Subject: Loading robot for our turning cells

We build turning cells, each with a pallet of blanks beside a lathe. We need a floor-mounted, six-axis robot arm that loads and unloads the lathe, supplied complete with the air gripper for our first parts. We expect to fit 1,000 a year.

The arm must carry 12 kg on its tool flange and reach 1,440 mm from the base's turning axis to the wrist centre. The load's centre may lie 50 mm ahead of the flange and 80 mm off its axis. Fully stretched and loaded, the arm should make a half-turn about its base in 1.5 s, twice in each 20 s cycle, over two shifts. The base must turn through at least 300 degrees. With our gripper on, the wrist must bend 110 degrees either way. Repeatability at the flange should be 0.1 mm.

The first parts are sleeves of up to 0.5 kg, picked up by a bore of 16 to 24 mm. They must not fall if air or power fails, and neither may the arm.

The arm stands in coolant mist and swarf, so it needs IP54. It must suit ISO 10218-1. It may weigh 170 kg at most. Beside the forearm, no cable or hose may stand more than 250 mm from its centre line, or it will catch the lathe door.

Our pedestals take four M16 bolts on a 260 mm square. Our tools fit a 62 mm spigot with a 50 mm bore and eight M4 on a 56 mm circle. Our cabinet has the amplifiers and gives 200 V and 1.5 kW, with 24 V for controls. Air comes at 0.5 to 0.6 MPa.

The maker has the trade's usual suppliers: sheet-metal and welding shops, plastics moulders, forges, extruders, turning, milling and grinding shops, iron and light-metal foundries, gear cutters, printers, and bearing and drive houses.

# The design

**What the load asks of each joint**

The load weighs 118 N. Its centre lies at most 170 mm from the wrist pivot (150 ahead, 80 aside), so the wrist needs 118 x 0.17 = 20 N m to bend and 118 x 0.08 = 9.4 N m to turn the flange. The shoulder has the hardest task. Fully stretched, the load hangs about 1.45 m out and asks for 171 N m. I allow 52 kg for the arm beyond the shoulder, centred 0.66 m out, which adds 337 N m. Together that is about 510 N m.

**Where to put the shoulder**

I set the shoulder 155 mm ahead of the base axis, then a 614 mm lower arm, then a forearm with its wrist 640 mm out and 200 mm up from the elbow: 155 + 614 + 670 = 1,439 mm, which rounds to the 1,440. With the shoulder on the base axis, the lower arm must be 155 mm longer. The 44 kg from the elbow outward then adds 44 x 9.81 x 0.155 = 67 N m, and the total passes what my shoulder drive can hold.

The elbow motor could sit at the shoulder and work through a parallel link. At the elbow its 4.7 kg costs only 28 N m, and there is no link to restrict the 235 degrees of elbow travel. It goes at the elbow.

**The three heavy joints**

J1 to J3 use bought cycloidal reducers, whose own main bearings carry the next link from one side. That saves a second bearing and a fork at shoulder and elbow. Taking 80% efficiency:

- J1: 5.4 N m x 105 x 0.8 = 453 N m rated, 1,218 peak.
- J2: 5.4 x 121 x 0.8 = 522 rated, 1,403 peak, against about 510 needed. The reducer is rated 600.
- J3: 3.5 x 101 x 0.8 = 282 rated, against about 190 needed.

J1 runs at 260 degrees/s with its motor at 4,550 rpm, inside the 5,000 limit. I estimate 77 kg m² about J1 at full stretch, so a half-turn takes about 1.0 s at the 1,000 N m that the controller allows. Two of them in 20 s give roughly 260 N m root-mean-square, well under 453.

**A slim wrist**

A motor in line with each wrist reducer would end 174 mm from the centre (41 + 35 + 98), making the wrist about 350 mm wide. I put both motors in the forearm's hump and bring the power forward by toothed belts under side covers. The forearm is then 194 mm wide.

J5 has a 20:36 belt and a 50:1 strain-wave unit. J6 has a 20:22 belt, a 30:1 unit and an 18:27 bevel pair round the open centre. J4 has a 50:1 unit beside the forearm axis, and 42 and 62 tooth spur gears turn a shaft with a 50 mm bore. At 68% efficiency J4 gives 24 N m, J5 gives 29 and J6 gives 16. The bevel pinion also pushes back on J5 with two thirds of J6's torque. With the load's centre to one side, J5 must then hold 118 x 0.15 + 9.4 x 18 / 27 = 24 N m, and the wrist's own 1.9 kg, centred about 30 mm ahead of the pivot, adds 0.6. A 20:30 belt would give J5 only 24, so its driven pulley has 36 teeth. J5 then turns at 390 degrees/s, where 30 teeth would allow 470.

Play matters here. The J4 wheel is in two halves, set against opposite flanks and clamped. A 0.5 mm shim, picked in steps of 0.02, sets the bevel pair to 2 minutes at most, which is 0.09 mm at fingertips 150 mm off the axis.

**Castings and the rest**

The base is cast iron and the turret ductile iron: both are low, and the turret must take stop blows without cracking. Every casting from the lower arm to the wrist body is A356, heat-treated to T6, which keeps weight off J2. All are sand cast, which suits 1,000 a year; the hollow ones, above all the lower arm and forearm, need cores. That asks for 1.5 degrees of draft and 3 mm of stock on machined faces. Bearing and reducer seats are bored after casting, opposite seats in one clamping where they share an axis.

Shafts, pinions, flange and stop pins are turned steel. Plates and sheet covers are laser cut, and bent where needed. The cable hood, motor shroud and junction box are moulded. Motors, reducers, bearings, seals, belts, valves and connectors are bought.

**Ending the travel safely**

All six motors have brakes that fall when power goes. J1 to J3 also have hard stops 2.5 degrees beyond their range. At J1, peak torque pushes 1,218 / 0.196 = 6.2 kN on a steel pin. Its 18 mm stem, 47 mm below the push, sees about 500 MPa. In a runaway the pin is meant to fold before the casting cracks, and is then renewed; the stress in the iron round its seat is still to be worked out.

J2's lower end is worse, since the arm falls into it. With the elbow folded, about 24 kg m² at 4.0 rad/s plus the falling weight gives some 225 J. A 300 J polyurethane buffer on the turret meets a milled face on the arm squarely, and sits in a pocket that keeps side load off its stud. A motor that still drives adds some 280 J, which is too much for it, so it must grow as told below.

**Cables and air**

The J1 motor stands on the axis, so the harness rolls as a U round the reducer at 119 mm radius. Its moving bend travels half the arc: 340 degrees x 119 / 2 = 353 mm. It rises through the turret floor, bows past J2, runs inside the lower arm and bows past J3.

The wrist's own harness starts at four sockets on the elbow, so it can be renewed whole. It passes the J4 bore in a soft conduit. The two gripper tubes share that bore, come out under the forearm and loop round the wrist.

**The gripper**

A bought parallel gripper opens two fingers inside the bore. Its spring does the opening, giving 60 N without air. At a friction of 0.15 that holds 9 N, against 4.9 N for the sleeve. But with the fingers pointing outward, the sleeve is 1.58 m from the base axis, and a swing at full speed pulls with 0.5 x 4.54² x 1.58 = 16 N. That alone takes a spring of 16 / 0.15 = 107 N, and a brake stop from that speed takes more, while this gripper's air closes it with 140 N at most. So it must be a larger gripper, with a spring sized for that stop and enough air force to overcome it. I have yet to work out that stop's pull from the brakes' torque, and from it the spring, the cylinder and the bracket. Closed, the tips measure 14.9 mm over their corners; fully open, 25.1.

**Assembly and service**

On base and turret, stops, buffer and reducers go in first, then the turret is bolted to the base from below. The J1 motor slides in with its pinion. The lower arm follows, then the J2 motor, then the elbow with the J3 and J4 motors already in it. The wrist is built on the bench and set between the forearm's cheeks, and the forearm slides into the elbow with its front bearing. Rear bearing, split wheel and gear case close it from behind. Harness, covers and tool come last. A hatch in the base reaches the lowest cable clip, and the gear rooms have grease ports.

**Check against the brief**

- 12 kg at 1,440 mm: to be tested. J5 has 29 N m for the 24.6 that it needs with the load's centre at its worst side, but J2 has only about 2% in hand at full stretch, on estimated masses. The parts must be weighed, and J2 given a stronger motor if they are heavier. J4 has 24 N m for about 20.5 plus the forearm's own off-centre weight, which I have yet to add up.
- Half-turn in 1.5 s: about 1.0 s; to be tested. The reducers' life over two shifts is not calculated yet.
- Base travel of 300 degrees: met, 340.
- Wrist bend of 110 degrees: met, 130 one way and 140 the other. J5 itself turns 150, but the long fingers would then meet the forearm, so with them on the controller stops it at 130 and 140.
- Repeatability of 0.1 mm: to be tested.
- Sleeves of 16 to 24 mm, held without air: met at rest, with 9 N against 4.9, but not at full swing, which can ask for 16. A brake stop from there can ask for more still, and is to be tested.
- Arm held without power: each axis has a brake; their hold is to be tested.
- IP54: to be tested.
- ISO 10218-1: not met yet, as J2's stops can't take a stretched-out runaway. J1's pin must be shown to stop one too, with about 0.5 x 77 x 4.54² = 790 J and the motor's work on top, or a buffer must replace it. The rest is to be assessed.
- 170 kg: met as drawn, about 152. The larger gripper and J2's buffers must fit in the 18 left.
- Hoses within 250 mm: the loop stands about 215 mm out in the working pose; other poses to be tested.
- Pedestal, tool face and supply voltage: met. Mean power of 1.5 kW: to be measured.
- Air at 0.5 to 0.6 MPa: not shown; the larger gripper must overcome its spring at 0.5.

The weak spots are my own trades. The harness flexes more tightly than I would like at J1, J3 and J4, and so do the gripper tubes; they need a life test. The lower arm's cable windows see an estimated 88 MPa at J1's peak, above the 75 I allow for some ten million reversals, so the controller holds routine J1 torque to 1,000 N m, and the windows to 72. That leaves only 4% on an estimate, so the stress needs a detailed calculation before release, and the walls more thickness if it is higher. The half-turn still takes under 1.1 s.

A stretched-out runaway into J2's buffer carries about 550 J. The buffer is then renewed, and reducer and arm are inspected. At J2's upper end such a runaway can fold the pin and land the arm on the turret. If the motor still drives, its 1,403 N m over some 0.2 rad of crush add 280 J. J2 therefore needs a buffer of at least 830 J at its lower end, and another instead of the pin at its upper end, where the lower one's pedestal leaves no room unless J2's forward travel ends sooner. Both cost room and weight on the turret, and I have yet to lay them out and settle how much forward travel remains. At J3 the aluminium round the pin seats comes close to its yield, so they must be gauged after a runaway. I must first settle that margin, and thicken the bosses if it is too small.

Finally, J6's motor must also turn when J5 moves. With J5 at its full 390 degrees/s, in the adverse direction, J6 is left with about 465 of its 700.

The model that follows still has the small gripper and the weak J2 stops. I won't release it until both are changed.

design.py (build123d, millimetres) builds the pieces and their assembly, and ends with product, the parts list, where each made piece names the folder of its shop programs. Its other words: bodies: what moves as one, the first standing still; joins: how the copies of a body hold; joints: a tree, each at 0 in the pose drawn; stops: copies that meet at the end of a range; couples: gears, screws, belts and cables; order: each copy with the way it comes from, and how far; show: about six seconds of the product at work; stands: false if it is held, hung or bolted down; mounted: what a wall, door or bench holds; carries: the load of its use; yearly: how many are made in a year; spec: the ratings, loads, sizes and flows of such a product; drives: what moves each axis; tools: tool points with their payload; harnesses: wires and cables with their ends, holds and runs, cut to length; tolerances: datums, sizes and fits that matter, by piece. Part 1 of 5:

FILE: design.py
"""Six-axis machine tending arm: 12 kg, 1440 mm reach, hollow wrist, with valve plate, tool extension and gripper.

Each link is drawn in its own frame: x forward, y to the robot's left, z up, with all axes at zero.
"""
import math
from bisect import bisect
from collections import defaultdict, namedtuple
from functools import cache
from itertools import accumulate
from types import SimpleNamespace as Sizes

from build123d import *


# ---------------------------------------------------------------- axes
SHOULDER_X, SHOULDER_Z = 155, 450
ARM_L, ELBOW_Z, WRIST_X, FLANGE_X = 614, 200, 640, 100
POSE = {"J1": 116, "J2": -12, "J3": -62, "J4": 20, "J5": 48, "J6": -14}
RANGE = {"J1": (-170, 170), "J2": (-90, 155), "J3": (-85, 150), "J4": (-200, 200), "J5": (-150, 150), "J6": (-455, 455)}
SPEED = {"J1": 260, "J2": 230, "J3": 260, "J4": 470, "J5": 390, "J6": 700}
PASSAGE = 50  # bore of the J4 shaft and the tool flange

# ---------------------------------------------------------------- shop standards
# The foundry heat-treats the aluminium castings to T6 before they are machined.
# Cap screws are class 12.9, set with thread locker. Plugs, and the joint faces of grease rooms and covers, get liquid gasket, which isn't drawn
STOCK, DRAFT, LEAD_IN, SLIP, TIGHT = 3, 1.5, 0.5, 0.04, 0.06
PITCH = {3: 0.5, 4: 0.7, 5: 0.8, 6: 1, 8: 1.25, 10: 1.5, 12: 1.75, 20: 1.5}  # M20 is the fine thread of a cable gland
CLEAR = {3: 3.4, 4: 4.5, 5: 5.5, 6: 6.6, 8: 9, 10: 11, 16: 18}
HEAD = {3: 5.5, 4: 7, 5: 8.5, 6: 10, 8: 13, 10: 16}  # ISO 4762
WASHER = {4: Sizes(bore=4.3, d=9, t=0.8), 8: Sizes(bore=8.4, d=16, t=1.6), 10: Sizes(bore=10.5, d=20, t=2)}  # ISO 7089, 300 HV
DOWEL = Sizes(d=4, l=10, hole=6, zone=0.02, hardened_zone=0.025)  # ISO 2338 m6, half in each piece; the zones are the position tolerances of its holes
K5, SLIDE = 0.01, 0.02  # a bearing seat that grips, and the play of one that slides
HEX_KEY = {3: 2.5, 4: 3, 5: 4, 6: 5, 8: 6, 10: 8}
O_RING = Sizes(cord=2, depth=1.5, w=2.8)  # in a spigot's groove: 25% squeeze
THIN_RING = Sizes(cord=1.5, depth=1.2, w=2.2)  # 20% squeeze
DRILL_POINT, PRESSURE_ANGLE, BACKLASH = 140, 20, 0.06

# ---------------------------------------------------------------- bought drives
# Servos: the flange face is z = 0 and the shaft points up.
FRAME_100 = dict(side=104, corner=9, plate=12, spigot=95, spigot_h=3, pcd=115, bolt=8, bolts=4, shaft=16, shaft_l=22, key=5, key_l=14,
                 rotor=52, brake_l=24, cap=66, socket_x=64, socket_y=20)
BIG_SERVO = Sizes(**FRAME_100, body=88, cap_l=22, hand=-1, rated=5.4, peak=14.5)
MID_SERVO = Sizes(**FRAME_100, body=78, cap_l=20, hand=1, rated=3.5, peak=10)
SMALL_SERVO = Sizes(side=40, corner=3, plate=5, spigot=30, spigot_h=2.5, pcd=46, bolt=4, bolts=2, shaft=8, shaft_l=25, key=3, key_l=10,
                    rotor=18, brake_l=24, body=80, cap=38, cap_l=18, socket_x=24, rated=0.48, peak=1.1)
SERVO_PLUG = Sizes(w=18, t=13, h=12, nose=(10, 6, 1))  # sealed, on the J4 motor, which stands in the open
# Cycloidal reducers: heights count from the motor's flange face
RV = Sizes(chamber_z=30, gear_z=41, gear_w=8, case_z=50, seat_z=62, pilot=4, pins=40, module=1, crank=12, ring_z=55)
BIG_RV = Sizes(flange=183, spigot=150, chamber=134, carrier=128, flange_z=84, front_z=98, out_z=104, pcd=168, bolt=8, bolts=16, bolt_l=35,
               out_pcd=100, out_bolt=10, out_bolt_l=30, out_wall=15, crank_r=36)
MID_RV = Sizes(flange=159, spigot=130, chamber=124, carrier=110, flange_z=80, front_z=92, out_z=98, pcd=145, bolt=6, bolts=16, bolt_l=30,
               out_pcd=86, out_bolt=8, out_bolt_l=30, out_wall=17, crank_r=31.5)
RV_TEETH = {"J1": (20, 52), "J2": (18, 54), "J3": (18, 45)}
PINION = Sizes(hub=28, start=5, bore_end=25.5, hub_end=28.5, end=50, neck=15)
PINION_SEAL = Sizes(bore=28, d=42, w=7, z=7)
# Strain-wave units with a short cup: the output face is z = 0 and the case lies below
WAVE = Sizes(proud=4, pilot=3, hub_t=13, cover_t=3, bore=15, bolts=8, grip=13, shaft_l=13, collar=11, collar_h=1)
SIZE_17 = Sizes(size=17, cup=43, out=36, nose=56, nose_l=14, flange=72, pcd=64, length=31, grams=(430, 130, 80))
SIZE_20 = Sizes(size=20, cup=51, out=42, nose=64, nose_l=16, flange=78, pcd=71, length=35, grams=(540, 190, 130))
WAVES = {"J4": SIZE_17, "J5": SIZE_20, "J6": SIZE_20}

# ---------------------------------------------------------------- base
BASE = Sizes(foot=300, foot_h=22, foot_r=20, anchors=260, r=156, top_r=152, top=189, wall=10, floor=12, post_r=76, room_r=143)
BOX = Sizes(face=-250, w=236, z=114, h=112, r=22, lip=15, lip_t=12, plate_t=5)
BOX_SCREWS = [(y, side * (BOX.h - BOX.lip) / 2) for y in (-90, 0, 90) for side in (-1, 1)]
LOOP_R = 119  # the harness rolls on this radius round the J1 reducer
BASE_CLIP_Z = 32
HATCH = Sizes(y=172, z=62, w=110, h=84, r=14, lip=14, t=2)  # hand hole at the lower clip of the loop
GLIDE_TAPE = Sizes(t=1, z=25, h=150, start=-128, sweep=194)
V_RING = Sizes(bore=300, lip=15, body=14.3, w=20)  # VA-300, stretched on from 270 and drawn as fitted between base and turret
EARTH_BOSS = Sizes(x=-205, y=-44, z=83, pitch=20)
J1_ZERO_R = 192
FOOT_DOWELS = Sizes(d=12, depth=13, at=[(100, 132), (-100, -132)])  # H7, for a round and a diamond pin in the floor plate
# Fresh J1 grease goes in under the reducer, rises through it and drives the old out beside the motor
GREASE_PIPE = Sizes(angle=120, z=126, d=10, l=80, thread=8, thread_l=9, flats=12, head=8, riser_r=8)

# ---------------------------------------------------------------- turret
TURRET = Sizes(skirt_r=180, skirt_z=184, ledge_z=202, r=168, rim_z=280, wall=9, under_z=222, floor_z=232, motor_z=238, boss_r=98, pad_r=76, seal_z=192)
MOTOR_BASE = Sizes(d=130, flange_z=22, pcd=140, bolts=6, play=0.1, ring_z=14)
CHEEK = Sizes(r=106, back=-72, edge=10, motor_y=6, web=14, toe=-46, blend=30, cove=12)  # the web runs on behind the J1 motor as a gusset
EYE = Sizes(thread=12, depth=22, boss=30, r=149, z=284, angle=150, cheek_y=-24, flat=2.5)  # three seats for DIN 580 lifting eyes
# z, rear x, front x, right y, left y, fullness, parting y, x of the widest line
BOWL_ROWS = [(z, -TURRET.r, front, -TURRET.r, TURRET.r, 2, 0, 0)
             for z, front in ((194, 168), (240, 176), (280, 192), (320, 211), (360, 230), (400, 245), (450, 254))]
BOWL_RIM = [(-95, 280), (-54, 285), (-14, 299), (39, 326), (83, 356), (126, 391), (190, 445)]  # forward and up, as seen from 45 degrees ahead
BOWL_PADS, BOWL_PAD_Z = (72, 96), (222, 262)  # angles and hole heights of the two accessory pads
# The harness rises through the turret's floor in a cast neck, which a split gland shuts
NECK = Sizes(angle=78, r=108, z=246, rise=35, yaw=8, mouth=20, l=90, d=50, bore=36)
GLAND = Sizes(flange=44, t=5, d=38, h=18, spigot=6, screws=54, turn=60)
BOWL_DRAINS = (194, 235)
GUARD = Sizes(angle=104, w=54, start=140, foot_z=284, foot_w=84, foot_l=15, screws=70, screw_r=147, t=4, bend_r=4)

# ---------------------------------------------------------------- lower arm
ARM = Sizes(inner=-75, outer=-125, parting=-110, low_r=101, top_r=88, wall=8, relief_r=158, relief_y=-82, cover_t=1.5, cover_lap=14, cover_screws=4, eye=44, washer_sink=1)
# z, rear x, front x, outer y, inner y, fullness, parting y
ARM_ROWS = [(*row, ARM.inner - 4, 5, ARM.parting) for row in (
    (40, -86, 84, -123), (85, -83, 77, -140), (130, -76, 69, -163), (190, -69, 63, -170), (300, -59, 57, -169),
    (390, -56, 65, -170), (470, -56, 80, -170), (525, -60, 81, -150), (585, -66, 74, -123))]
ARM_ROOM = (125, 500)  # z from and to
# J1 twists the arm, so its windows lie in a thicker wall and end round toward the waist. Each span runs from its hub
ARM_WINDOW = Sizes(w=84, floor=-126, wall=14, hub_r=16, waist_r=40, spans=[(60, 217), (566, 397)])
ARM_CLIPS = [(24, 182, 200), (0, 427, 9)]  # x, z and heading from upright
HARNESS_Y = -144  # plane of the harness bows at J2 and J3

# ---------------------------------------------------------------- elbow
ELBOW = Sizes(r=87, back=-72, rim=44, well=148, right=-58, left=36, edge=16, blend=5, wall=7, barrel_r=56, seam_r=62, rear=84, seam=235, pad_z=264)
WEB_OUTLINE = [(0, 0, 80), (194, 124, 24), (194, 190, 24), (112, 190, 20), (56, 124, -36)]  # x, z, radius; hollow corners are negative
EAR_OUTLINE = [(112, 94, 34), (30, 102, 26), (10, 56, 26)]  # one buttress joins both J3 stops to the web
FIN_OUTLINE = [(-84, 76, 7), (-66, 10, 14), (0, 76, 16)]
HOOD = Sizes(x=116, z=78, d=58, h=26, wall=2.5, screws=70, hole=42, angle=-38, exit=140, mouth=19)
J4 = Sizes(module=1.5, teeth=(42, 62), angle=-28, gear_x=69, gear_w=14, motor_x=96, lobe_r=48, case_x=58, lump_x=30)
CASE_RIB = Sizes(x=31, r=39, d=14)  # on the outer shoulder of the gear case
J4_BEARING = Sizes(bore=65, d=90, w=13, rear=88, front=204)  # 71913, back to back
CIRCLIP = Sizes(groove=93.5, groove_w=3.15, t=3, back=7.6, tip=4, lug=8.6, eye=3.5, gap=22)  # DIN 472, 90 x 3
J4_SHAFT = Sizes(flange=100, flange_x=226, pcd=88, bolts=8, pilot=70, pilot_h=3, shoulder=72, relief=64, spacer=2, zero_x=230)
WHEEL = Sizes(pcd=57.5, bolts=8, spigot=72, spigot_h=2.5, recess=65.5, screw_x=71)
J4_SEAL = Sizes(bore=70, d=78, w=5, z=62)
HUB_SEAL = Sizes(bore=WAVE.bore - 1, d=35, w=7)  # between the J4 gear room and its motor
BUSH = Sizes(bore=48, start=53, end=66.5, mouth_r=10, grip=0.1, barb=65.9, barb_x=63.5, lead=1.2, groove=66.2, groove_x=63.2, groove_w=4)
PIPE = Sizes(d=56, barrel=66, barrel_end=296.5, flange_t=2.5, end=320, play=0.2, hole_x=282, seat_r=30)
# The wrist's harness begins at four sealed sockets with a closed box behind them, on the elbow's right side. From there to the
# forearm's motor room it lies in a soft polyurethane conduit, with a sealing gland at each end
JUNCTION = Sizes(x=179, y=-62, z=200, foot=26, w=60, t=3, bend_r=3, pitch=22, screws=[(8, -14), (8, 14)])
JUNCTION_BOX = Sizes(d=56, h=58, wall=2.5, flange_t=3, screws=48)
CONDUIT_GLAND = Sizes(bore=11, thread=20, thread_l=6, flats=24, h=15, nut=3.5)
M12_SOCKET = Sizes(d=12, pitch=1, flats=18, collar=4, high=14, back=10, nut=15, nut_h=3)

# ---------------------------------------------------------------- forearm
FORE = Sizes(root=236, seat=79, gap=46, wall=5, cover_wall=4, roof=28, mouth=318, bridge=466, cheek_r=51, half=97, root_wall=14,
             motor_y=66, motor_z=55, fullness=5.5)
# x, lower z, upper z, half width, fullness
FORE_OUTLINE = [(FORE.root - STOCK, -62, 62, 62, 2), (250, -61, 68, 70, 2.2), (270, -58, 79, 85, 2.8), (295, -50, 87, 94, 3.6),
                (325, -37, 91, FORE.half, 4.2), (360, -24, 93, FORE.half, 4.4), (420, -18, 93, FORE.half, 4.4), (490, -25, 86, FORE.half, 4.5),
                (560, -40, 71, FORE.half, 4.9), (610, -49, 58, FORE.half, FORE.fullness), (WRIST_X, -FORE.cheek_r, FORE.cheek_r + 1, FORE.half, FORE.fullness)]
COVER_SCREWS = {side: [*top, (540, 64), (560, -29), (447, -7), (338, -15), (268, 12)]  # x, z
                for side, top in ((1, [(330, 77), (462, 77)]), (-1, [(308, 72), (447, 78)]))}
NOSE_R = 43
NOSE_SCREW = [(WRIST_X + NOSE_R, 0)]
BELT = Sizes(pitch=3, w=9, t=1.3, y=FORE.seat + 0.5, line=0.38, groove=2, groove_depth=1.2, flare=20, play=0.5, hub=13, relief=3)  # HTD 3M
BELT_TEETH = {"J5": (20, 36, 173), "J6": (20, 22, 221)}  # motor pulley, driven pulley, belt
MOTOR_PLATE = Sizes(w=46, t=5, drop=35, slots=24, travel=3)

# ---------------------------------------------------------------- wrist
WRIST = Sizes(r=44, waist_r=42.5, half=44, hub_r=34, rear=-36, face=66, gear_room=71, gear_floor=15, pcd=82, bolts=6, cap_t=8, cap_gap=0.2, screw_y=32, grease_x=38)
OUTPUT_Y = {"J5": WRIST.half - WAVE.pilot, "J6": WRIST.half - 1}  # the faces of the two strain-wave outputs
SHIM_T = 0.5  # picked in steps of 0.02 until the bevel gears turn freely all round with 2 minutes of play at most
J5_BEARING = Sizes(bore=40, d=52, w=7)  # 6808
J6_BEARING = Sizes(bore=60, d=76, w=8)
J6_SEAL = Sizes(bore=62, d=70, w=4, z=70)
SLEEVE_SEAL = Sizes(bore=52, d=56, w=4, z=28, play=0.3)
BEVEL = Sizes(module=2.5, teeth=(18, 27), face=7, addendum=0.8, dedendum=1, backlash=0.008, hub=64, seat=SLEEVE_SEAL.d, grip=0.03, pin_x=47, pcd=22, bolts=6)
SLEEVE = Sizes(bore=48, d=SLEEVE_SEAL.bore, flange=61, flange_t=1.5, head=58, head_end=-23.5, end=34.5, end_gap=1.5, rear_ring=-27, screw_x=-32, play=1)
FLANGE = Sizes(d=62, pcd=56, bolts=8)  # tool face: 62 spigot, 50 bore, 8 x M4 and a 4 H7 dowel hole on 56

# ---------------------------------------------------------------- valves and tool
VALVE_PLATE = Sizes(x=155, y=18, l=146, w=132, t=4, screws=[(x, y) for x in (104, 206) for y in (-14, 14)], spare=[(90, -40), (90, 76)], slot=(106, 48, 34, 12, 5))
CLIP = Sizes(w=15, t=2, base=28, arm=22, small=8)  # rubber-lined P-clips, by their bores
VALVES = Sizes(x=163, y=20, l=66, w=58, h=20, valve_l=60, valve_w=20, valve_h=30, coil_l=26, pitch=22, sink=4)
VALVE_SCREWS = [(VALVES.x + k * (VALVES.l / 2 - 5), VALVES.y + k * (VALVES.w / 2 - 4)) for k in (-1, 1)]
HOSE_CLIP = Sizes(y=-22, z=238, lean=31, foot=12, over=4, plate=(140, -41))
SWITCH = Sizes(x=204, y=68, l=34, w=16, h=17, port=10)
FITTING = Sizes(d=10, h=12, thread=5, thread_l=4, tube=4, supply=6)
# these lean forward, as upright ones would kink against the forearm near J5's limits
SWIVEL = Sizes(d=9, knee=8, leg=9, angle=45)
EXTENSION = Sizes(flange=66, lip=3, flange_x=112, d=32, end=48, end_x=222, face=232, pcd=40, channel=10, channel_y=7, ports=(126, 140), flat=(114, 152), dowels=36)
BRACKET = Sizes(t=11, w=44, low=-40, high=25, under=-4, top=8, end=303, way=5, banjo=6, throttles=(270, 286), screws=(252, 278), dowels=((250, -13), (286, 13)))
DOWEL_SLOT = Sizes(l=5, w=DOWEL.d + SLIP)  # the gripper's rear dowel locates it in a reamed hole, and the front one clocks it in this slot
GRIPPER = Sizes(x=268, l=48, w=36, h=36, jaw_l=12, jaw_w=20, jaw_h=14, stroke=6, shut=2, guide_l=34, guide_y=8)
FINGER = Sizes(t=11, w=20, pad=-99, shoulder=-128, tip=-150, tip_t=5.5, tip_w=10, gap=0.5, screws=10)
CENTRING = Sizes(d=6, bore=4.2, l=5, hole=2.7)  # h6 sleeves round the finger screws, half in finger and half in jaw

# ---------------------------------------------------------------- connector plate and small parts
POWER = Sizes(u=-35, w=43, h=93, cut=(35, 65), screws=(32, 83), high=26, insert=22, hood=46, gland=50)  # rectangular connector, size 10B
MODULE = Sizes(w=14.6, rows=[(4, 4), (6, 5, 6), (6, 5, 6)])  # contacts in each row of its three modules
SIGNAL = Sizes(u=48, v=0, flange=34, hole=24, screws=26, high=20, back=14, thread=23, engaged=10, plug=30, boot=44)
AIR_INLET = Sizes(u=90, v=12, hole=14, nut=17, high=16)
SPARE_PORTS = Sizes(thread=12, d=17, head=3, l=9, at=[(92, -13), (44, 31)])  # for a second air line and signal lead
BOARD = Sizes(u=-78, w=40, h=70, t=1.6, spacer=8, holes=[(u, v) for u in (-15.5, 15.5) for v in (-30.5, 30.5)])
BATTERY = Sizes(u=8, w=18, h=54, t=17, screws=64)
EARTH_STUD = (78, -26)
# Hard stops, met 2.5 degrees past the ends of J1 to J3. A sleeved pin slides into a reamed seat and is screwed home on its collar. Its neck bears
# the drive's peak torque with the arm's weight; in a runaway the neck folds before the casting gives way, and the pin is renewed
STOP = Sizes(d=24, collar=28, collar_h=9, neck=16, stud=8, stud_l=14, sink=1.5, sleeve=28, sleeve_bore=15.5, sleeve_l=20, boss=52, boss_l=69, over=2.5)
J1_PIN = Sizes(r=198, z=144, seat=60, free=67, stem=18, lug_w=22, lug_root=68, lug_top=214, flare=9)
ARM_PIN = Sizes(seat=44, free=31, stem=STOP.neck)
J2_PIN, J3_PINS = (-25, -155), [(113, 90), (30, 103)]  # x and z from the axis: the upper end of J2, the lower and the upper end of J3
# At J2's lower end a milled face behind the arm's root lands flat on a buffer. The face lies in a plane through J2, so it strikes along the buffer's axis
STRIKER = Sizes(angle=30, r=145, y=-116, d=64, back=50, l=30, root=105, corner=12, ramp=((-46, 124), (-66, 190)))  # the angle counts back from the arm's centre line
BUFFER = Sizes(d=63, h=80, edge=4, stud=10, stud_l=16, joules=300)
PEDESTAL = Sizes(head=73, t=12, pocket=4, play=0.5, strut=(-8, 14), rib=16, rib_x=57, y=-130)  # its pocket takes the side load off the buffer's stud
BOW = Sizes(turn=15, y=-166)  # the shoulder's clip is turned outward on its screw, and leads the harness past the buffer
SHROUD = Sizes(wall=2.5, rise=7, notch_r=8.5)
POST_D = 16


# ================================================================ sketches and features
def polar(r, angle):
    return r * math.cos(math.radians(angle)), r * math.sin(math.radians(angle))


def circle_of(d, count, start=0):
    """Points evenly spaced on a bolt circle."""
    return [polar(d / 2, start + k * 360 / count) for k in range(count)]


def facing(way, x=0, y=0, z=0):
    """The plane through a point that looks along way. Its own axes are (y, z) for +X, (x, z) for -Y and (x, y) for +Z; the opposite ways turn the second round."""
    normal = [int(way[0] + "1") * (way[1] == name) for name in "XYZ"]
    return Plane((x, y, z), x_dir=(0, 1, 0) if way[1] == "X" else (1, 0, 0), z_dir=normal)


def behind(plane):
    return Plane(plane.origin, x_dir=plane.x_dir, z_dir=-plane.z_dir)


def outline(corners, on=Plane.XY):
    """A polygon through (u, v) or (u, v, corner radius)."""
    with BuildSketch(on) as sketch:
        with BuildLine():
            Polyline([c[:2] for c in corners], close=True)
        make_face()
        for u, v, radius in (c for c in corners if len(c) == 3):
            fillet(sketch.vertices().sort_by_distance((u, v, 0))[0], radius)
    return sketch.sketch


def band(circles, on=Plane.XY, grow=0):
    """The outline that a taut band takes counter-clockwise round (u, v, radius); it passes inside those with a negative radius."""
    circles = [(Vector(u, v), r + grow) for u, v, r in circles]
    normals = [math.degrees(math.atan2((b - a).Y, (b - a).X) - math.acos((ra - rb) / (b - a).length))
               for (a, ra), (b, rb) in zip(circles, circles[1:] + circles[:1])]
    with BuildSketch(on) as sketch:
        with BuildLine():
            for k, (centre, r) in enumerate(circles):
                come, go = normals[k - 1], normals[k]
                sweep = (go - come) % 360 if r > 0 else -((come - go) % 360)
                ThreePointArc([centre + Vector(polar(r, a)) for a in (come, come + sweep / 2, go)])
                after, after_r = circles[(k + 1) % len(circles)]
                Line(centre + Vector(polar(r, go)), after + Vector(polar(after_r, go)))
        make_face()
    return sketch.sketch


def oblong(w, h, r, on=Plane.XY):
    with BuildSketch(on) as sketch:
        RectangleRounded(w, h, r) if r else Rectangle(w, h)
    return sketch.sketch


def spin(profile, on=Plane.XY, mode=Mode.ADD):
    """Revolves (radius, height[, corner radius]) about the plane's normal."""
    revolve(outline(profile, Plane(on.origin, x_dir=on.x_dir, z_dir=-on.y_dir)), Axis(on.origin, on.z_dir), mode=mode)


def rod(d, z0, z1, on=Plane.XY, at=((0, 0),), mode=Mode.ADD):
    """Cylinders between two heights over a plane."""
    with Locations(on), Locations([(u, v, (z0 + z1) / 2) for u, v in at]):
        Cylinder(d / 2, abs(z1 - z0), mode=mode)


def boss(d, height, on, at=((0, 0),), mode=Mode.ADD):
    """Drafted cast bosses that end on a plane with diameter d."""
    with Locations(on), Locations([(u, v, -height / 2) for u, v in at]):
        Cone(d / 2 + lean(2 * height), d / 2, height, mode=mode)


def block(xs, ys, zs, mode=Mode.ADD):
    with Locations(tuple(sum(span) / 2 for span in (xs, ys, zs))):
        Box(*(abs(b - a) for a, b in (xs, ys, zs)), mode=mode)


def lean(height):
    return height * math.tan(math.radians(DRAFT))


def section(x, y0, y1, z0, z1, n, mid, crest):
    """A link's outline at x: y0 to y1 wide on the parting at mid, z0 to z1 high at crest. n is 2 for an ellipse and 6 for a near square."""
    edges = []
    for high in (z1 - mid, z0 - mid):
        draft, fine = lean(abs(high)), []
        for k in range(401):
            c, s = polar(1, k * 180 / 400)
            rise = abs(s) ** (2 / n) if 0 < k < 400 else 0
            half = y1 - crest if c > 0 else crest - y0
            fine.append(Vector(x, crest + (half - draft * rise) * math.copysign(abs(c) ** (2 / n), c), mid + high * rise))
        run = [0, *accumulate((b - a).length for a, b in zip(fine, fine[1:]))]
        spots = [(bisect(run, s := run[-1] * k / 16) - 1, s) for k in range(1, 16)]
        points = [fine[0], *(fine[i] + (fine[i + 1] - fine[i]) * ((s - run[i]) / (run[i + 1] - run[i])) for i, s in spots), fine[-1]]
        ways = [Vector(0, -draft, way * high).normalized() * (run[-1] / 16) for way in (1, -1)]
        edges.append(Edge.make_spline(points, ways, parameters=list(range(17)), scale=False))
    return Face(Wire(edges))


def sections(rows, on, wall=0, count=24):
    """Evenly spaced sections through rows (x, y0, y1, z0, z1, n, mid[, crest]), on curves that never overshoot them; with wall, those of the room inside."""
    rows = [(*r, (r[1] + r[2]) / 2)[:8] for r in rows]
    if wall:
        near = [(rows[max(k - 1, 0)], rows[min(k + 1, len(rows) - 1)]) for k in range(len(rows))]
        rows = [(r[0], *(r[i] + wall * math.hypot(1, (b[i] - a[i]) / (b[0] - a[0])) * (1 if i % 2 else -1) for i in range(1, 5)), *r[5:])
                for r, (a, b) in zip(rows, near)]
    steps = [math.hypot(b[0] - a[0], max(abs(v - u) for u, v in zip(a[1:5], b[1:5]))) for a, b in zip(rows, rows[1:])]
    rates = [[(v - u) / h for u, v in zip(a, b)] for a, b, h in zip(rows, rows[1:], steps)]
    slopes = [rates[0], *([2 * p * q / (p + q) if p * q > 0 else 0 for p, q in zip(a, b)] for a, b in zip(rates, rates[1:])), rates[-1]]
    faces = []
    for i in range(count):
        s, k = i * sum(steps) / (count - 1), 0
        while k < len(steps) - 1 and s > steps[k]:
            s, k = s - steps[k], k + 1
        t, h = s / steps[k], steps[k]
        faces.append(on * section(*((1 + 2 * t) * (1 - t) ** 2 * a + t * (1 - t) ** 2 * h * p + t * t * (3 - 2 * t) * b + t * t * (t - 1) * h * q
                                    for a, b, p, q in zip(rows[k], rows[k + 1], slopes[k], slopes[k + 1]))))
    return faces


def half_tooth(module, teeth, r, backlash):
    """Half the angle, in degrees, that an involute tooth fills at radius r."""
    pitch_r, angle = module * teeth / 2, math.radians(PRESSURE_ANGLE)
    there = math.acos(min(1, pitch_r * math.cos(angle) / r))
    return math.degrees((math.pi * module / 2 - backlash) / (2 * pitch_r) + math.tan(angle) - angle - math.tan(there) + there)


def spur(module, teeth):
    """The outline of a spur gear with a tooth on +x; the flanks run a little past the blank."""
    pitch_r = module * teeth / 2
    root, tip = pitch_r - 1.25 * module, pitch_r + 1.05 * module
    start = max(root, pitch_r * math.cos(math.radians(PRESSURE_ANGLE)))
    flank = [(r, half_tooth(module, teeth, r, BACKLASH)) for r in (start, (start + tip) / 2, tip)]
    edges = []
    for k in range(teeth):
        at, step, foot = k * 360 / teeth, 360 / teeth, flank[0][1]
        for side in (-1, 1):
            edges.append(Edge.make_three_point_arc(*(polar(r, at + side * a) for r, a in flank)))
            if start > root:
                edges.append(Edge.make_line(polar(root, at + side * foot), polar(start, at + side * foot)))
        edges.append(Edge.make_three_point_arc(*(polar(tip, at + side * flank[2][1]) for side in (-1, 0, 1))))
        edges.append(Edge.make_three_point_arc(*(polar(root, at + a) for a in (foot, step / 2, step - foot))))
    return Face(Wire(edges))


# Machined features. The plane "on" looks at the tool; top and floor are heights over it.
# Seat: a round face or bore; "hole" is open already, and a "fit" has a lead-in. Flat: a faced rectangle. Holes: drilled, tapped, reamed or spot-faced.
Seat = namedtuple("Seat", "name on d top floor hole fit at", defaults=(0, False, ((0, 0),)))
Flat = namedtuple("Flat", "name on us vs top floor", defaults=(STOCK + 1, 0))
Holes = namedtuple("Holes", "name on at d top floor kind", defaults=("drill",))


def tap_drill(holes):
    """Diameter and floor of the hole under a thread."""
    return round(holes.d - PITCH[holes.d], 2), holes.floor - 2 * PITCH[holes.d]


def ream_drill(holes):
    return round(holes.d - (0.1 if holes.d < 5 else 0.2), 2), holes.floor - 1


def drill_tip(d):
    return d / 2 / math.tan(math.radians(DRILL_POINT / 2))


def machine(features):
    """Cuts the features out of the piece that is being built."""
    for f in features:
        if isinstance(f, Flat):
            with Locations(f.on), Locations((sum(f.us) / 2, sum(f.vs) / 2, (f.top + f.floor) / 2)):
                Box(f.us[1] - f.us[0], f.vs[1] - f.vs[0], f.top - f.floor, mode=Mode.SUBTRACT)
            continue
        r = f.d / 2
        if isinstance(f, Seat):
            profile = [*([(r + LEAD_IN, f.top), (r, f.top - LEAD_IN)] if f.fit else [(r, f.top)]), (r, f.floor), (0, f.floor)]
        elif f.kind == "tap":
            core, floor = tap_drill(f)
            profile = [(r, f.top), (r, f.floor), (core / 2, f.floor), (core / 2, floor), (0, floor - drill_tip(core))]
        elif f.kind == "ream":
            core, floor = ream_drill(f)
            profile = [(r, f.top), (r, f.floor), (core / 2, f.floor), (core / 2, floor), (0, floor - drill_tip(core))]
        else:
            profile = [(r, f.top), (r, f.floor), (0, f.floor - (f.kind != "spot") * drill_tip(f.d))]
        with Locations(f.on), Locations(list(f.at)):
            add(make_turned(((0, f.top), *profile)), mode=Mode.SUBTRACT)


def cored(skin, *rooms):
    with BuildPart() as casting:
        add(skin)
        for room in rooms:
            add(room, mode=Mode.SUBTRACT)
    return casting.part


def machined(casting, features):
    with BuildPart() as piece:
        add(casting)
        machine(features)
    return piece.part


def make_turned(profile):
    with BuildPart() as piece:
        spin(profile)
    return piece.part


def threads(features):
    """The tapped holes among the features."""
    return [{"male": False, "d": f.d, "pitch": PITCH[f.d], "from": f.on.from_local_coords((u, v, f.top)), "to": f.on.from_local_coords((u, v, f.floor))}
            for f in features if isinstance(f, Holes) and f.kind == "tap" for u, v in f.at]


def ring_bore(d):
    """The bore of the O-ring, and the root of its groove, on a spigot."""
    return round(d - 2 * O_RING.depth)


def ring_groove(d, z):
    """Root diameter and flanks of that groove."""
    return ring_bore(d), z - O_RING.w / 2, z + O_RING.w / 2


def ring_seats(on, at, bore, face):
    """Recesses for thin O-rings round air ways."""
    return Holes("O-ring seats", on, at, bore + 2 * THIN_RING.cord, face, face - THIN_RING.depth, "spot")


def dowel_holes(name, on, at, face=0):
    return Holes(name, on, at, DOWEL.d, face, face - DOWEL.hole, "ream")


def pin_seats(on, at, pin):
    return [Holes("stop pin faces", on, at, STOP.collar + 2, STOP.sink + 1, 0, "spot"), Holes("stop pins", on, at, STOP.d, 0, -pin.seat - 1, "ream"),
            Holes("stop pin threads", on, at, STOP.stud, -pin.seat - 4, -pin.seat - STOP.stud_l - 2, "tap")]


def clip_offsets(bore):
    """A P-clip's bore lies this far beside its screw and this far over the face that it is screwed to."""
    return bore / 2 + CLIP.t + 8, bore / 2 + CLIP.t


def clip_seat(centre, along, normal, bore=CLIP.arm):
    """The face under a P-clip's screw, for a bundle that passes centre along a direction."""
    plane = Plane(centre, x_dir=along, z_dir=normal)
    aside, over = clip_offsets(bore)
    return Plane(plane.from_local_coords((0, -aside, -over)), x_dir=along, z_dir=normal)


def clip_cuts(seat):
    return [Holes("clip pad", seat, [(0, 0)], 26, STOCK + 1, 0, "spot"), Holes("clip screw", seat, [(0, 0)], 6, 0, -10, "tap")]


# ================================================================ what the three main joints share
J1_FACE = Plane((0, 0, TURRET.motor_z), x_dir=(1, 0, 0), z_dir=(0, 0, -1))  # motor faces; the normal runs through the reducer
J2_FACE = Plane((SHOULDER_X, CHEEK.motor_y, SHOULDER_Z), x_dir=(0, 0, -1), z_dir=(0, -1, 0))
J3_FACE = Plane((0, 0, 0), x_dir=(0, 0, -1), z_dir=(0, -1, 0))
LOW_HUB = Plane((0, CHEEK.motor_y, 0), x_dir=(0, 0, -1), z_dir=(0, -1, 0))  # the same faces in the lower arm's frame
TOP_HUB = Plane((0, 0, ARM_L), x_dir=(0, 0, -1), z_dir=(0, -1, 0))
GREASE_PORTS = [(-61, 0), (0, 61)]  # inlet and vent of J2 and J3, with room for a grease gun beside the motor; the outlet is in the lower arm's hub
J1_OUTLET = [(-58, 0)]


def motor_bolts(servo):
    return circle_of(servo.pcd, servo.bolts, 45)


def case_bolts(rv):
    return circle_of(rv.pcd, rv.bolts, 180 / rv.bolts)


def carrier_bolts(rv):
    """Three groups of three, between the crankshafts."""
    return [polar(rv.out_pcd / 2, group + step) for group in (60, 180, 300) for step in (-26, 0, 26)]


def motor_holes(out, ports=GREASE_PORTS):
    return [Holes("motor bolts", out, motor_bolts(BIG_SERVO), BIG_SERVO.bolt, 0, -16, "tap"),
            Holes("grease plugs", out, ports, 6, 0, -10, "tap"),
            Holes("grease ways", out, ports, 5, 0, -RV.chamber_z - 3)]


def reducer_cuts(face, rv, rim, floor):
    """The housing ends rim behind the motor's face."""
    return [Seat("reducer face", face, rv.flange + 3, rim + STOCK + 1, RV.seat_z, rv.chamber - 16),
            Seat("reducer spigot", face, rv.spigot, RV.seat_z, floor, rv.chamber - 16, True),
            Holes("reducer bolts", face, case_bolts(rv), rv.bolt, RV.seat_z, RV.seat_z - 16, "tap")]


def housing_cuts(face, rv, rim):
    """Motor, seal and reducer seats of the shoulder and the elbow."""
    out, seal, servo = behind(face), PINION_SEAL, BIG_SERVO
    return [Seat("motor face", out, ELBOW.well, STOCK + 1, 0),
            Seat("motor spigot", out, servo.spigot, 0, -servo.spigot_h - 1, fit=True),
            Seat("seal seat", out, seal.d, -servo.spigot_h - 1, -seal.z - seal.w, fit=True),
            Seat("pinion way", out, seal.bore + 6, -seal.z - seal.w, -RV.chamber_z - STOCK - 1),
            *motor_holes(out), *reducer_cuts(face, rv, rim, RV.case_z - 1),
            Seat("gear chamber", face, rv.chamber, RV.case_z - 1, RV.chamber_z)]


def chamber_profile(rv, rim):
    """The gear chamber as cast, from its floor out past the housing's end."""
    r, z = rv.chamber / 2 - STOCK, RV.chamber_z + STOCK
    return [(0, z), (r - 2, z, 6), (r, rim + STOCK + 1), (0, rim + STOCK + 1)]


def carrier_cuts(face, rv, eye=0):
    """Pilot and bolt holes of the link that a reducer's carrier bears."""
    out = behind(face)
    return [Seat("carrier pilot", out, rv.carrier, RV.pilot - rv.out_z, -rv.out_z, eye, True),
            Holes("carrier bolts", out, [(u, -v) for u, v in carrier_bolts(rv)], CLEAR[rv.out_bolt], -rv.out_z, -rv.out_z - rv.out_wall - STOCK - 2)]


# ================================================================ base
POST_TOP = TURRET.motor_z - BIG_RV.out_z + RV.pilot
POST_UNDER = TURRET.motor_z - BIG_RV.out_z - BIG_RV.out_wall
BOX_FACE = Plane((BOX.face, 0, BOX.z), x_dir=(0, -1, 0), z_dir=(-1, 0, 0))
ANCHORS = [(x * BASE.anchors / 2, y * BASE.anchors / 2) for x in (-1, 1) for y in (-1, 1)]  # 4 x M16 on a 260 square
BASE_CLIP = clip_seat((0, LOOP_R, BASE_CLIP_Z), (1, 0, 0), (0, 1, 0), CLIP.base)
HATCH_FACE = facing("+Y", 0, HATCH.y, HATCH.z)
HATCH_SCREWS = [(u * (HATCH.w / 2 - 9), v * (HATCH.h / 2 - 9)) for u in (-1, 1) for v in (-1, 1)]
EARTH_FACE = facing("-X", EARTH_BOSS.x, EARTH_BOSS.y, EARTH_BOSS.z)
EARTH_SCREWS = circle_of(EARTH_BOSS.pitch, 2)
J1_PIN_FACE = facing("+Z", J1_PIN.r, 0, J1_PIN.z)
GREASE_FACE = Plane((0, 0, GREASE_PIPE.z), x_dir=(0, 0, 1), z_dir=(*polar(1, GREASE_PIPE.angle), 0))
V_RING_Z = TURRET.seal_z - V_RING.w
ANCHOR_HOLES = Holes("anchor holes", facing("-Z"), ANCHORS, CLEAR[16], 0, -BASE.foot_h - 2)

BASE_CUTS = [Flat("sole", facing("-Z"), (-165, J1_PIN.r + 34), (-165, 165)),
             Holes("foot dowels", facing("-Z"), FOOT_DOWELS.at, FOOT_DOWELS.d, 0, -FOOT_DOWELS.depth, "ream"),
             Holes("carrier bolt faces", J1_FACE, carrier_bolts(BIG_RV), 18, TURRET.motor_z - POST_UNDER + STOCK + 4, TURRET.motor_z - POST_UNDER, "spot"),
             Seat("rim", Plane.XY, 2 * BASE.r, BASE.top + STOCK + 1, BASE.top, 2 * BASE.room_r - 4),
             Seat("pedestal", Plane.XY, 2 * BASE.post_r + 4, POST_TOP + STOCK + 1, POST_TOP),
             *carrier_cuts(J1_FACE, BIG_RV),
             Holes("clip screw", BASE_CLIP, [(0, 0)], 6, 0, -10, "tap"), Holes("earth screws", EARTH_FACE, EARTH_SCREWS, 5, 0, -9, "tap"),
             Holes("grease riser", Plane.XY, [polar(GREASE_PIPE.riser_r, GREASE_PIPE.angle)], 10, POST_TOP - RV.pilot, GREASE_PIPE.z - 3.5),
             Holes("grease pipe hole", GREASE_FACE, [(0, 0)], GREASE_PIPE.d + 0.2, BASE.r, BASE.room_r - 2),
             Holes("grease way", GREASE_FACE, [(0, 0)], GREASE_PIPE.thread - PITCH[GREASE_PIPE.thread], BASE.post_r + 1, GREASE_PIPE.riser_r),
             Holes("grease pipe thread", GREASE_FACE, [(0, 0)], GREASE_PIPE.thread, BASE.post_r + 1, BASE.post_r - 11, "tap"),
             *pin_seats(J1_PIN_FACE, [(0, 0)], J1_PIN), dowel_holes("J1 zero pin", Plane.XY, [(-J1_ZERO_R, 0)], BOX.z + BOX.h / 2 + 10),
             Flat("hatch face", HATCH_FACE, (-HATCH.w / 2 - 2, HATCH.w / 2 + 2), (-HATCH.h / 2 - 2, HATCH.h / 2 + 2)),
             Holes("hatch screws", HATCH_FACE, HATCH_SCREWS, 5, 0, -11, "tap"),
             Flat("connector face", BOX_FACE, (-BOX.w / 2 - 2, BOX.w / 2 + 2), (-BOX.h / 2 - 2, BOX.h / 2 + 2)),
             Holes("plate screws", BOX_FACE, BOX_SCREWS, 5, 0, -10, "tap")]


@cache
def base_casting():
    with BuildPart() as room:
        spin([(BASE.post_r + 4, BASE.floor, 6), (BASE.room_r, BASE.floor, 6), (BASE.room_r, BASE.top + STOCK + 1), (0, BASE.top + STOCK + 1),
              (0, POST_TOP + STOCK), (BASE.post_r, POST_TOP + STOCK)])
        extrude(oblong(BOX.w - 2 * BASE.wall, BOX.h - 2 * BASE.wall, BOX.r - BASE.wall, BOX_FACE.offset(-BOX.lip_t)), BOX.face + BOX.lip_t + 85)
        extrude(oblong(BOX.w - 2 * BOX.lip, BOX.h - 2 * BOX.lip, BOX.r - BOX.lip, BOX_FACE), BOX.lip_t + 1, both=True)
        extrude(oblong(HATCH.w - 2 * HATCH.lip, HATCH.h - 2 * HATCH.lip, 10, HATCH_FACE.offset(STOCK + 1)), -45)
        boss(18, BASE_CLIP.origin.Y - BASE.post_r + 2, BASE_CLIP, mode=Mode.SUBTRACT)
        extrude(oblong(2 * EARTH_BOSS.pitch, 30, 6, Plane(Pos(0, 0, -6) * EARTH_FACE.location)), -16, mode=Mode.SUBTRACT)
    with BuildPart() as base:
        spin([(0, -STOCK), (BASE.r + 6, -STOCK), (BASE.r + 5, BASE.foot_h + 2, 2), (BASE.r, BASE.foot_h + 8, 6), (BASE.top_r, BASE.top + STOCK), (0, BASE.top + STOCK)])
        extrude(oblong(BOX.w, BOX.h, BOX.r, BOX_FACE.offset(STOCK)), BOX.face + 60)
        fillet(base.edges(Select.NEW), 6)
        extrude(oblong(BASE.foot, BASE.foot, BASE.foot_r, Plane.XY.offset(-STOCK)), BASE.foot_h + STOCK, taper=DRAFT)
        extrude(oblong(22, 18, 6, facing("+Z", -J1_ZERO_R, 0, BOX.z + BOX.h / 2 - 2)), 12, taper=8)  # pad of the J1 zero pin
        rib = [(BASE.r - 22, 0, 18), (J1_PIN.r, 0, STOP.boss / 2)]  # for the stop pin
        loft([band(rib, facing("+Z", z=z), lean(J1_PIN.z - z)).face() for z in (-STOCK, J1_PIN.z + STOP.sink)], ruled=True)
        extrude(oblong(HATCH.w, HATCH.h, HATCH.r, HATCH_FACE.offset(STOCK)), -40)
        add(room.part, mode=Mode.SUBTRACT)
        spin([(0, -STOCK - 1), (BASE.post_r - 5, -STOCK - 1), (BASE.post_r - 10, POST_UNDER - STOCK, 5), (0, POST_UNDER - STOCK)], mode=Mode.SUBTRACT)
    return base.part


def make_base():
    with BuildPart() as base:
        add(base_casting())
        machine([*BASE_CUTS, ANCHOR_HOLES])
        spin([*step(V_RING.bore, V_RING_Z, BASE.top), *step(V_RING.bore + 40, BASE.top, V_RING_Z)], mode=Mode.SUBTRACT)
    return base.part


# ================================================================ turret
NECK_FACE = Plane(Rot(0, 0, NECK.angle) * Pos(NECK.r, 0, NECK.z) * Rot(0, 0, -NECK.yaw) * Rot(NECK.rise - 90, 0, 0) * Pos(0, 0, NECK.mouth) * Rot(0, 0, -GLAND.turn))
GLAND_SCREWS = circle_of(GLAND.screws, 2)
SHOULDER_CLIP = clip_seat((-68, HARNESS_Y, 298), (-1, 0, 0), (0, 0, 1))
GUARD_FACE = Plane((0, 0, GUARD.foot_z), x_dir=(*polar(1, GUARD.angle), 0))
GUARD_SCREWS = [(GUARD.screw_r, side * GUARD.screws / 2) for side in (-1, 1)]
PAD_FACES = [Plane((*polar(TURRET.r + 10, angle), 0), x_dir=(0, 0, 1), z_dir=(*polar(1, angle), 0)) for angle in BOWL_PADS]
CHEEK_RIM = CHEEK.motor_y - CHEEK.back
J2_PIN_FACE = facing("-Y", SHOULDER_X, CHEEK.back + STOP.sink, SHOULDER_Z)
STRIKER_FACE = Plane(Rot(0, -STRIKER.angle, 0) * Pos(0, STRIKER.y, STRIKER.r) * Rot(0, -90, 0))  # in the lower arm's frame
BUFFER_FACE = behind(Plane(Pos(SHOULDER_X, 0, SHOULDER_Z) * Rot(0, RANGE["J2"][0] - STOP.over, 0) * STRIKER_FACE.offset(BUFFER.h).location))
BUFFER_CUTS = [Seat("buffer pocket", BUFFER_FACE, BUFFER.d + PEDESTAL.play, PEDESTAL.pocket + 1, 0),
               Holes("buffer stud", BUFFER_FACE, [(0, 0)], BUFFER.stud, 0, -BUFFER.stud_l - 2, "tap")]
EYE_SEATS = [*(facing("+Z", *polar(EYE.r, side * EYE.angle), EYE.z) for side in (-1, 1)), facing("+Z", SHOULDER_X, EYE.cheek_y, SHOULDER_Z + CHEEK.r - EYE.flat)]
TOP_FLATS = [Flat(name, face, (-u, u), (-v, v)) for name, face, u, v in (
    ("clip pad", SHOULDER_CLIP, 12, 12), *(("eye seat", face, 17, 17) for face in EYE_SEATS[:2]))]
CHEEK_FLAT = Flat("eye seat", EYE_SEATS[2], (-24, 24), (-17, CHEEK.motor_y - EYE.cheek_y))
PAD_HOLES = [*(Holes("accessory holes", face, [(z, 0) for z in BOWL_PAD_Z], 6, 0, -9, "tap") for face in PAD_FACES),
             Holes("guard screws", GUARD_FACE, GUARD_SCREWS, 5, 0, -10, "tap"), Holes("gland screws", NECK_FACE, GLAND_SCREWS, 4, 0, -8, "tap"),
             *(Holes("drain", Plane((0, 0, TURRET.floor_z + 5.5), z_dir=(*polar(1, angle), 0)), [(0, 0)], 10, TURRET.r + 1, TURRET.r - TURRET.wall - 6) for angle in BOWL_DRAINS),
             *(Holes("lifting eye", face, [(0, 0)], EYE.thread, 0, -EYE.depth, "tap") for face in EYE_SEATS),
             Holes("clip screw", SHOULDER_CLIP, [(0, 0)], 6, 0, -10, "tap"),
             dowel_holes("J2 zero pin", facing("+Z", SHOULDER_X, CHEEK.back + 10, SHOULDER_Z), [(0, 0)], CHEEK.r)]
MOTOR_BASE_SCREWS = circle_of(MOTOR_BASE.pcd, MOTOR_BASE.bolts, 15)
TURRET_CUTS = [*reducer_cuts(J1_FACE, BIG_RV, RV.seat_z, MOTOR_BASE.flange_z),
               Seat("motor base bore", J1_FACE, MOTOR_BASE.d, MOTOR_BASE.flange_z, TURRET.motor_z - TURRET.floor_z - 1, BIG_RV.chamber - 16, True),
               Holes("motor base screws", J1_FACE, MOTOR_BASE_SCREWS, 5, MOTOR_BASE.flange_z, MOTOR_BASE.flange_z - 10, "tap"),
               *housing_cuts(J2_FACE, BIG_RV, CHEEK_RIM), *pin_seats(J2_PIN_FACE, [J2_PIN], ARM_PIN),
               dowel_holes("J1 zero pin", facing("-Z"), [(-J1_ZERO_R, 0)], -TURRET.skirt_z)._replace(floor=-J1_PIN.lug_top - 1)]
V_RING_FACE = Seat("V-ring face", facing("-Z"), V_RING.bore + 2 * V_RING.lip + 8, 1 - TURRET.skirt_z, -TURRET.seal_z, V_RING.bore - 10)


def gland_outline(d, on=Plane.XY):
    return band([(GLAND.screws / 2, 0, 6), (0, 0, d / 2), (-GLAND.screws / 2, 0, 6), (0, 0, d / 2)], on)


@cache
def bowl(wall=0):
    with BuildPart() as body:
        loft(sections(BOWL_ROWS, Plane.ZX, wall, 12))
    return body.part


def side_view(plane, u, height, *radius):
    """A corner of an outline in x and z, given along and over a slanted plane."""
    point = plane.from_local_coords((u, 0, height))
    return point.X, point.Z, *radius


def buffer_pedestal():
    """A head on the web, with a strut in line with the buffer and an upright rib that props the web."""
    p, root, foot, sole = PEDESTAL, CHEEK.back + 3, TURRET.floor_z - 1, TURRET.under_z + 2
    head, (inner, outer), rear, front, web = p.head / 2, p.strut, p.rib_x - p.rib / 2, p.rib_x + p.rib / 2, STRIKER.y - root
    with BuildPart() as pedestal:
        extrude(band([(0, 0, head), (4 - head, web, 4), (head - 4, web, 4)], BUFFER_FACE.offset(p.pocket)), -p.pocket - p.t)
        legs = [(rear - CHEEK.cove, sole), (front + CHEEK.cove, sole), (front + CHEEK.cove, foot), (front, foot, CHEEK.cove - 2),
                (front, side_view(BUFFER_FACE, outer, -p.t)[1], 8), side_view(BUFFER_FACE, outer, -70), side_view(BUFFER_FACE, inner, -60),
                side_view(BUFFER_FACE, inner, -2 * p.t, 20), side_view(BUFFER_FACE, 7 - head, 2 - p.t), side_view(BUFFER_FACE, 7 - head, -2),
                (rear, side_view(BUFFER_FACE, head - 10, -2)[1]), (rear, foot, CHEEK.cove - 2), (rear - CHEEK.cove, foot)]
        extrude(outline(legs, facing("-Y", y=root)), root - p.y, dir=(0, -1, 0), taper=1)
    return pedestal.part


@cache
def turret_casting():
    t, far = TURRET, 300
    with BuildPart() as dish:  # the room round the J1 motor
        add(bowl(t.wall))
        block((-far, far), (-far, far), (0, t.floor_z), mode=Mode.SUBTRACT)
        block((100, far), (-far, CHEEK.back + CHEEK.web), (0, SHOULDER_Z + 1), mode=Mode.SUBTRACT)
    with BuildPart() as turret:
        add(bowl())
        for angle in (-45, 45):  # the rim sweeps up into the cheek
            with BuildSketch(Plane.XZ.rotated((0, 0, angle))):
                with BuildLine():
                    Spline(BOWL_RIM, tangents=[(1, 0), polar(1, 40)])
                    Polyline(BOWL_RIM[-1], (BOWL_RIM[-1][0], 2 * far), (-far, 2 * far), (-far, t.rim_z), BOWL_RIM[0])
                make_face()
            extrude(amount=far, both=True, mode=Mode.SUBTRACT)
        swing = [(-10, t.rim_z + 1), (40, t.rim_z - 18, 30), (136, t.rim_z - 20, 30), (168, t.ledge_z + 6), (far, t.ledge_z + 6), (far, 2 * far), (-10, 2 * far)]
        extrude(outline(swing, facing("-Y", y=CHEEK.back + 1)), far, dir=(0, -1, 0), mode=Mode.SUBTRACT)  # the lower arm and its harness swing down here
        add(dish.part, mode=Mode.SUBTRACT)
        spin([(0, t.skirt_z), (t.skirt_r, t.skirt_z, 3), (t.skirt_r, t.ledge_z - 3, 6), (t.r - 8, t.ledge_z + 3), (0, t.ledge_z + 3)])
        foot, outer = t.floor_z - 1, facing("-Y", y=CHEEK.back + 2)
        web = [(CHEEK.toe - CHEEK.blend, t.under_z + 2), (150, t.under_z + 2), (200, 400), (60, 426), (6, 357, CHEEK.blend),
               (CHEEK.toe, foot, CHEEK.blend), (CHEEK.toe - CHEEK.blend, foot)]
        extrude(outline(web, outer), CHEEK.web, dir=(0, 1, 0))
        cove = [(CHEEK.back + 3, foot - 1), (CHEEK.back + 3, foot + 2 * CHEEK.cove), (CHEEK.back - 2, foot + 2, CHEEK.cove - 2), (CHEEK.back - CHEEK.cove, foot - 1)]
        extrude(outline(cove, facing("+X", CHEEK.toe + CHEEK.cove)), 136)
        add(buffer_pedestal())
        rib = [(78, t.under_z + 2), (88, t.under_z + 2), (88, 300), (110, 370), (100, 374), (78, 302)]
        extrude(outline(rib, facing("-Y", y=-CHEEK.edge - 4)), -CHEEK.back - 2 * CHEEK.edge, dir=(0, -1, 0))
        spin([(0, -STOCK), (t.pad_r - 4, -STOCK), (t.pad_r, CHEEK.motor_y, 4), (CHEEK.r, CHEEK.motor_y, CHEEK.edge),
              (CHEEK.r - lean(CHEEK_RIM), CHEEK_RIM, 3), (0, CHEEK_RIM)], J2_FACE)
        lug = [(-t.r + 8, t.skirt_z + 1), (-t.r + 8, J1_PIN.lug_top), (-J1_PIN.r - 14, J1_PIN.lug_top, 4), (-J1_PIN.r - 14, t.skirt_z + 1, 4)]
        extrude(outline(lug, Plane.XZ), J1_PIN.lug_root / 2, both=True, taper=DRAFT)  # meets the J1 stop pin
        root, flank, (across, inward) = -t.skirt_r - 1, J1_PIN.lug_w / 2, polar(STOP.boss, J1_PIN.flare)
        for side in (-1, 1):  # its root runs out along the skirt, clear of the pin's sleeve
            hollow = [(-far, side * flank), (root, side * flank, STOP.sleeve / 2), (root + inward, side * (flank + across)), (-far, side * (flank + across))]
            extrude(outline(hollow, facing("+Z", z=t.skirt_z)), J1_PIN.lug_top - t.skirt_z + 1, dir=(0, 0, 1), mode=Mode.SUBTRACT)
        extrude(gland_outline(NECK.d, NECK_FACE), NECK.l - 10, dir=-NECK_FACE.z_dir)
        lip, rim = V_RING.bore / 2, t.seal_z - STOCK
        spin([(t.boss_r, t.skirt_z - 20), (t.boss_r + 1, t.under_z, 4), (t.r - t.wall, t.under_z, 5), (t.r - t.wall, t.ledge_z + 2, 3), (lip, t.ledge_z - 3), (lip, rim),
              (t.r - 2, rim), (t.r - 1, t.skirt_z - 20)], mode=Mode.SUBTRACT)
        rod(BIG_RV.flange + 1, t.motor_z - RV.seat_z - STOCK, t.skirt_z + 1)
        spin([(0, STOP.sink), (STOP.boss / 2, STOP.sink), (STOP.boss / 2 - 7, -STOP.boss_l, 6), (0, -STOP.boss_l)], Plane(J2_PIN_FACE.location * Pos(*J2_PIN)))
        boss(20, SHOULDER_CLIP.origin.Z + STOCK - foot, SHOULDER_CLIP.offset(STOCK))
        for face in EYE_SEATS[:2]:
            boss(EYE.boss, EYE.z + STOCK - foot, face.offset(STOCK))
        spin([(0, foot), (MOTOR_BASE.d / 2 + 3, foot), (MOTOR_BASE.d / 2 + 2, t.motor_z + 2, 3), (MOTOR_BASE.d / 2 - 14, t.motor_z + 22), (0, t.motor_z + 22)], mode=Mode.SUBTRACT)
        boss(22, GUARD.foot_z - t.floor_z + 2, GUARD_FACE, [(u + 2, v) for u, v in GUARD_SCREWS])
        for face in PAD_FACES:
            extrude(oblong(76, 24, 10, Plane(face.from_local_coords((sum(BOWL_PAD_Z) / 2, 0, -14)), x_dir=face.x_dir, z_dir=face.z_dir)), 14, taper=20)
        rod(NECK.bore, -NECK.l, 0, NECK_FACE, mode=Mode.SUBTRACT)
        rod(MOTOR_BASE.d - 2 * STOCK, 0, 2 * RV.seat_z, J1_FACE, mode=Mode.SUBTRACT)
        spin(chamber_profile(BIG_RV, CHEEK_RIM), J2_FACE, Mode.SUBTRACT)
    return turret.part


def make_turret():
    with BuildPart() as turret:
        add(turret_casting())
        machine([*TURRET_CUTS, *TOP_FLATS, CHEEK_FLAT, *BUFFER_CUTS, *PAD_HOLES])
        spin([*step(V_RING_FACE.hole, TURRET.skirt_z - 1, TURRET.seal_z), *step(V_RING_FACE.d, TURRET.seal_z, TURRET.skirt_z - 1)], mode=Mode.SUBTRACT)
    return turret.part


# ================================================================ lower arm
ARM_HUBS = [(LOW_HUB, BIG_RV, ARM.low_r), (TOP_HUB, MID_RV, ARM.top_r)]
ARM_CLIP_SEATS = [clip_seat((x, HARNESS_Y, z), Vector(0, 0, 1).rotate(Axis.Y, angle), (0, -1, 0)) for x, z, angle in ARM_CLIPS]


def hub_recess(rv):
    return rv.out_pcd + 2 * HEAD[rv.out_bolt] - 8


def hub_cover_screws(rv):
    return circle_of(hub_recess(rv) + ARM.cover_lap, ARM.cover_screws, 45)


def hub_cuts(face, rv, r):
    out, inner, outer = behind(face), face.origin.Y - ARM.inner, face.origin.Y - ARM.outer
    return [Seat("room for the case bolts", out, rv.flange + 4, 1 - inner, -rv.flange_z - rv.bolt - 2, ARM.eye),
            Seat("room for the case", out, rv.spigot + 4, -rv.flange_z - rv.bolt - 2, RV.pilot - rv.out_z, ARM.eye),
            *carrier_cuts(face, rv, ARM.eye),
            Seat("cover face", face, hub_recess(rv) + 2 * ARM.cover_lap + 2, outer + 16, outer, hub_recess(rv) - 20),
            Seat("bolt recess", face, hub_recess(rv), outer, rv.out_z + rv.out_wall - ARM.washer_sink, ARM.eye),
            Holes("cover screws", face, hub_cover_screws(rv), 4, outer, outer - 9, "tap")]


GREASE_DRAINS = [Holes("grease drain", face, [(0, 0)], 6, rv.out_z + rv.out_wall - 2, rv.out_z - 1, "tap") for face, rv, _ in ARM_HUBS]
ARM_EARTH = facing("-Y", -26, -128, 428)
# A forked gauge takes a pin in each of these holes and one in the housing beside it, with the axis at zero
ARM_ZEROS = [dowel_holes("J2 zero pin", facing("+Y", 0, ARM.inner + 2, CHEEK.r + 14), [(0, 0)]),
             dowel_holes("J3 zero pin", facing("+Y", 0, ARM.relief_y, ARM_L - ELBOW.r - 14), [(0, 0)])]
ARM_CUTS = [*(cut for hub in ARM_HUBS for cut in hub_cuts(*hub)), *(cut for seat in ARM_CLIP_SEATS for cut in clip_cuts(seat)), *ARM_ZEROS,
            Holes("earth pad", ARM_EARTH, [(0, 0)], 20, STOCK + 1, 0, "spot"), Holes("earth screw", ARM_EARTH, [(0, 0)], 5, 0, -10, "tap")]
# Two clamping lugs are cast on each hub, and leave a shallow flat where they are milled off
LUG_FLATS = [Flat("clamping lug", Plane(Pos(0, ARM.parting, z) * Rot(0, away + angle, 0) * Pos(0, 0, r - 1)), (-16, 16), (-9, ARM.inner - ARM.parting))
             for z, r, away in ((0, ARM.low_r, 180), (ARM_L, ARM.top_r, 0)) for angle in (-45, 45)]
# The striker's face is milled across the arm, and a round corner leads into the flank that clears the buffer: along the face, over it, radius.
STRIKER_CUT = [(STRIKER.d / 2 + 4, 0), (STRIKER.root - STRIKER.r, 0, STRIKER.corner), (STRIKER.root - STRIKER.r, 40)]
STRIKER_SPAN = (ARM.inner, ARM_ROWS[2][3])


@cache
def arm_skin():
    eye = ARM.eye / 2
    with BuildPart() as arm:
        loft(sections(ARM_ROWS, Plane.ZX))
        spin([(0, -ARM.inner), (ARM.relief_r + 7, -ARM.inner), (ARM.relief_r, -ARM.relief_y), (0, -ARM.relief_y)], TOP_HUB, Mode.SUBTRACT)  # the elbow swings here
        for face, rv, r in ARM_HUBS:
            inner, parting, outer = (face.origin.Y - y for y in (ARM.inner, ARM.parting, ARM.outer - STOCK))
            spin([(0, inner), (r - lean(parting - inner), inner, 2), (r, parting), (r - 1, outer, 8), (0, outer)], face)
            deep = rv.flange_z + rv.bolt - 1
            spin([(0, inner - 1), (rv.flange / 2 - 1, inner - 1), (rv.flange / 2 - 2, deep, 4), (eye + 1, deep), (eye, rv.out_z + 2, 3), (0, rv.out_z + 2)],
                 face, Mode.SUBTRACT)
            deep = rv.out_z + rv.out_wall + STOCK
            spin([(0, outer + 8), (hub_recess(rv) / 2 - STOCK, outer + 8), (hub_recess(rv) / 2 - STOCK - 1, deep, 4), (eye + 4, deep), (eye, deep - 5),
                  (0, deep - 5)], face, Mode.SUBTRACT)
        extrude(oblong(44, 20, 7, facing("+Y", 0, ARM.inner - 8, CHEEK.r + 14)), 10, taper=6)  # lug of the J2 zero pin
        rows = [(depth, -d / 2, d / 2, -d / 2, d / 2, 2, ARM.parting - STRIKER.y) for depth, d in ((-STOCK, STRIKER.d), (STRIKER.l, STRIKER.back))]
        loft(sections(rows, Plane(STRIKER_FACE.origin, x_dir=-STRIKER_FACE.z_dir, z_dir=(0, 1, 0)), count=2))  # the striker's boss, widest on the parting
    return arm.part


@cache
def arm_room():
    """The hollow that the harness runs through, with a window that runs out flat onto each hub."""
    w, half = ARM_WINDOW, ARM_WINDOW.w / 2
    rows = [(z, rear, front, outer + w.wall - ARM.wall, *rest) for z, rear, front, outer, *rest in ARM_ROWS]
    with BuildPart() as room:
        loft(sections(rows, Plane.ZX, ARM.wall))
        block((-100, 100), (-200, 0), ARM_ROOM, mode=Mode.INTERSECT)
        ramp = [*STRIKER.ramp, *((-100, z) for _, z in STRIKER.ramp[::-1])]  # the rear wall thickens behind the striker
        extrude(outline(ramp, Plane.XZ), 200, dir=(0, -1, 0), mode=Mode.SUBTRACT)
        for hub, waist in w.spans:
            corners = [(-half, hub, w.hub_r), (half, hub, w.hub_r), (half, waist, w.waist_r), (-half, waist, w.waist_r)]
            extrude(outline(corners, facing("-Y", y=w.floor)), 70, taper=DRAFT)
        for seat in (*ARM_CLIP_SEATS, ARM_EARTH):
            boss(18, 48, seat.offset(STOCK), mode=Mode.SUBTRACT)
    return room.part
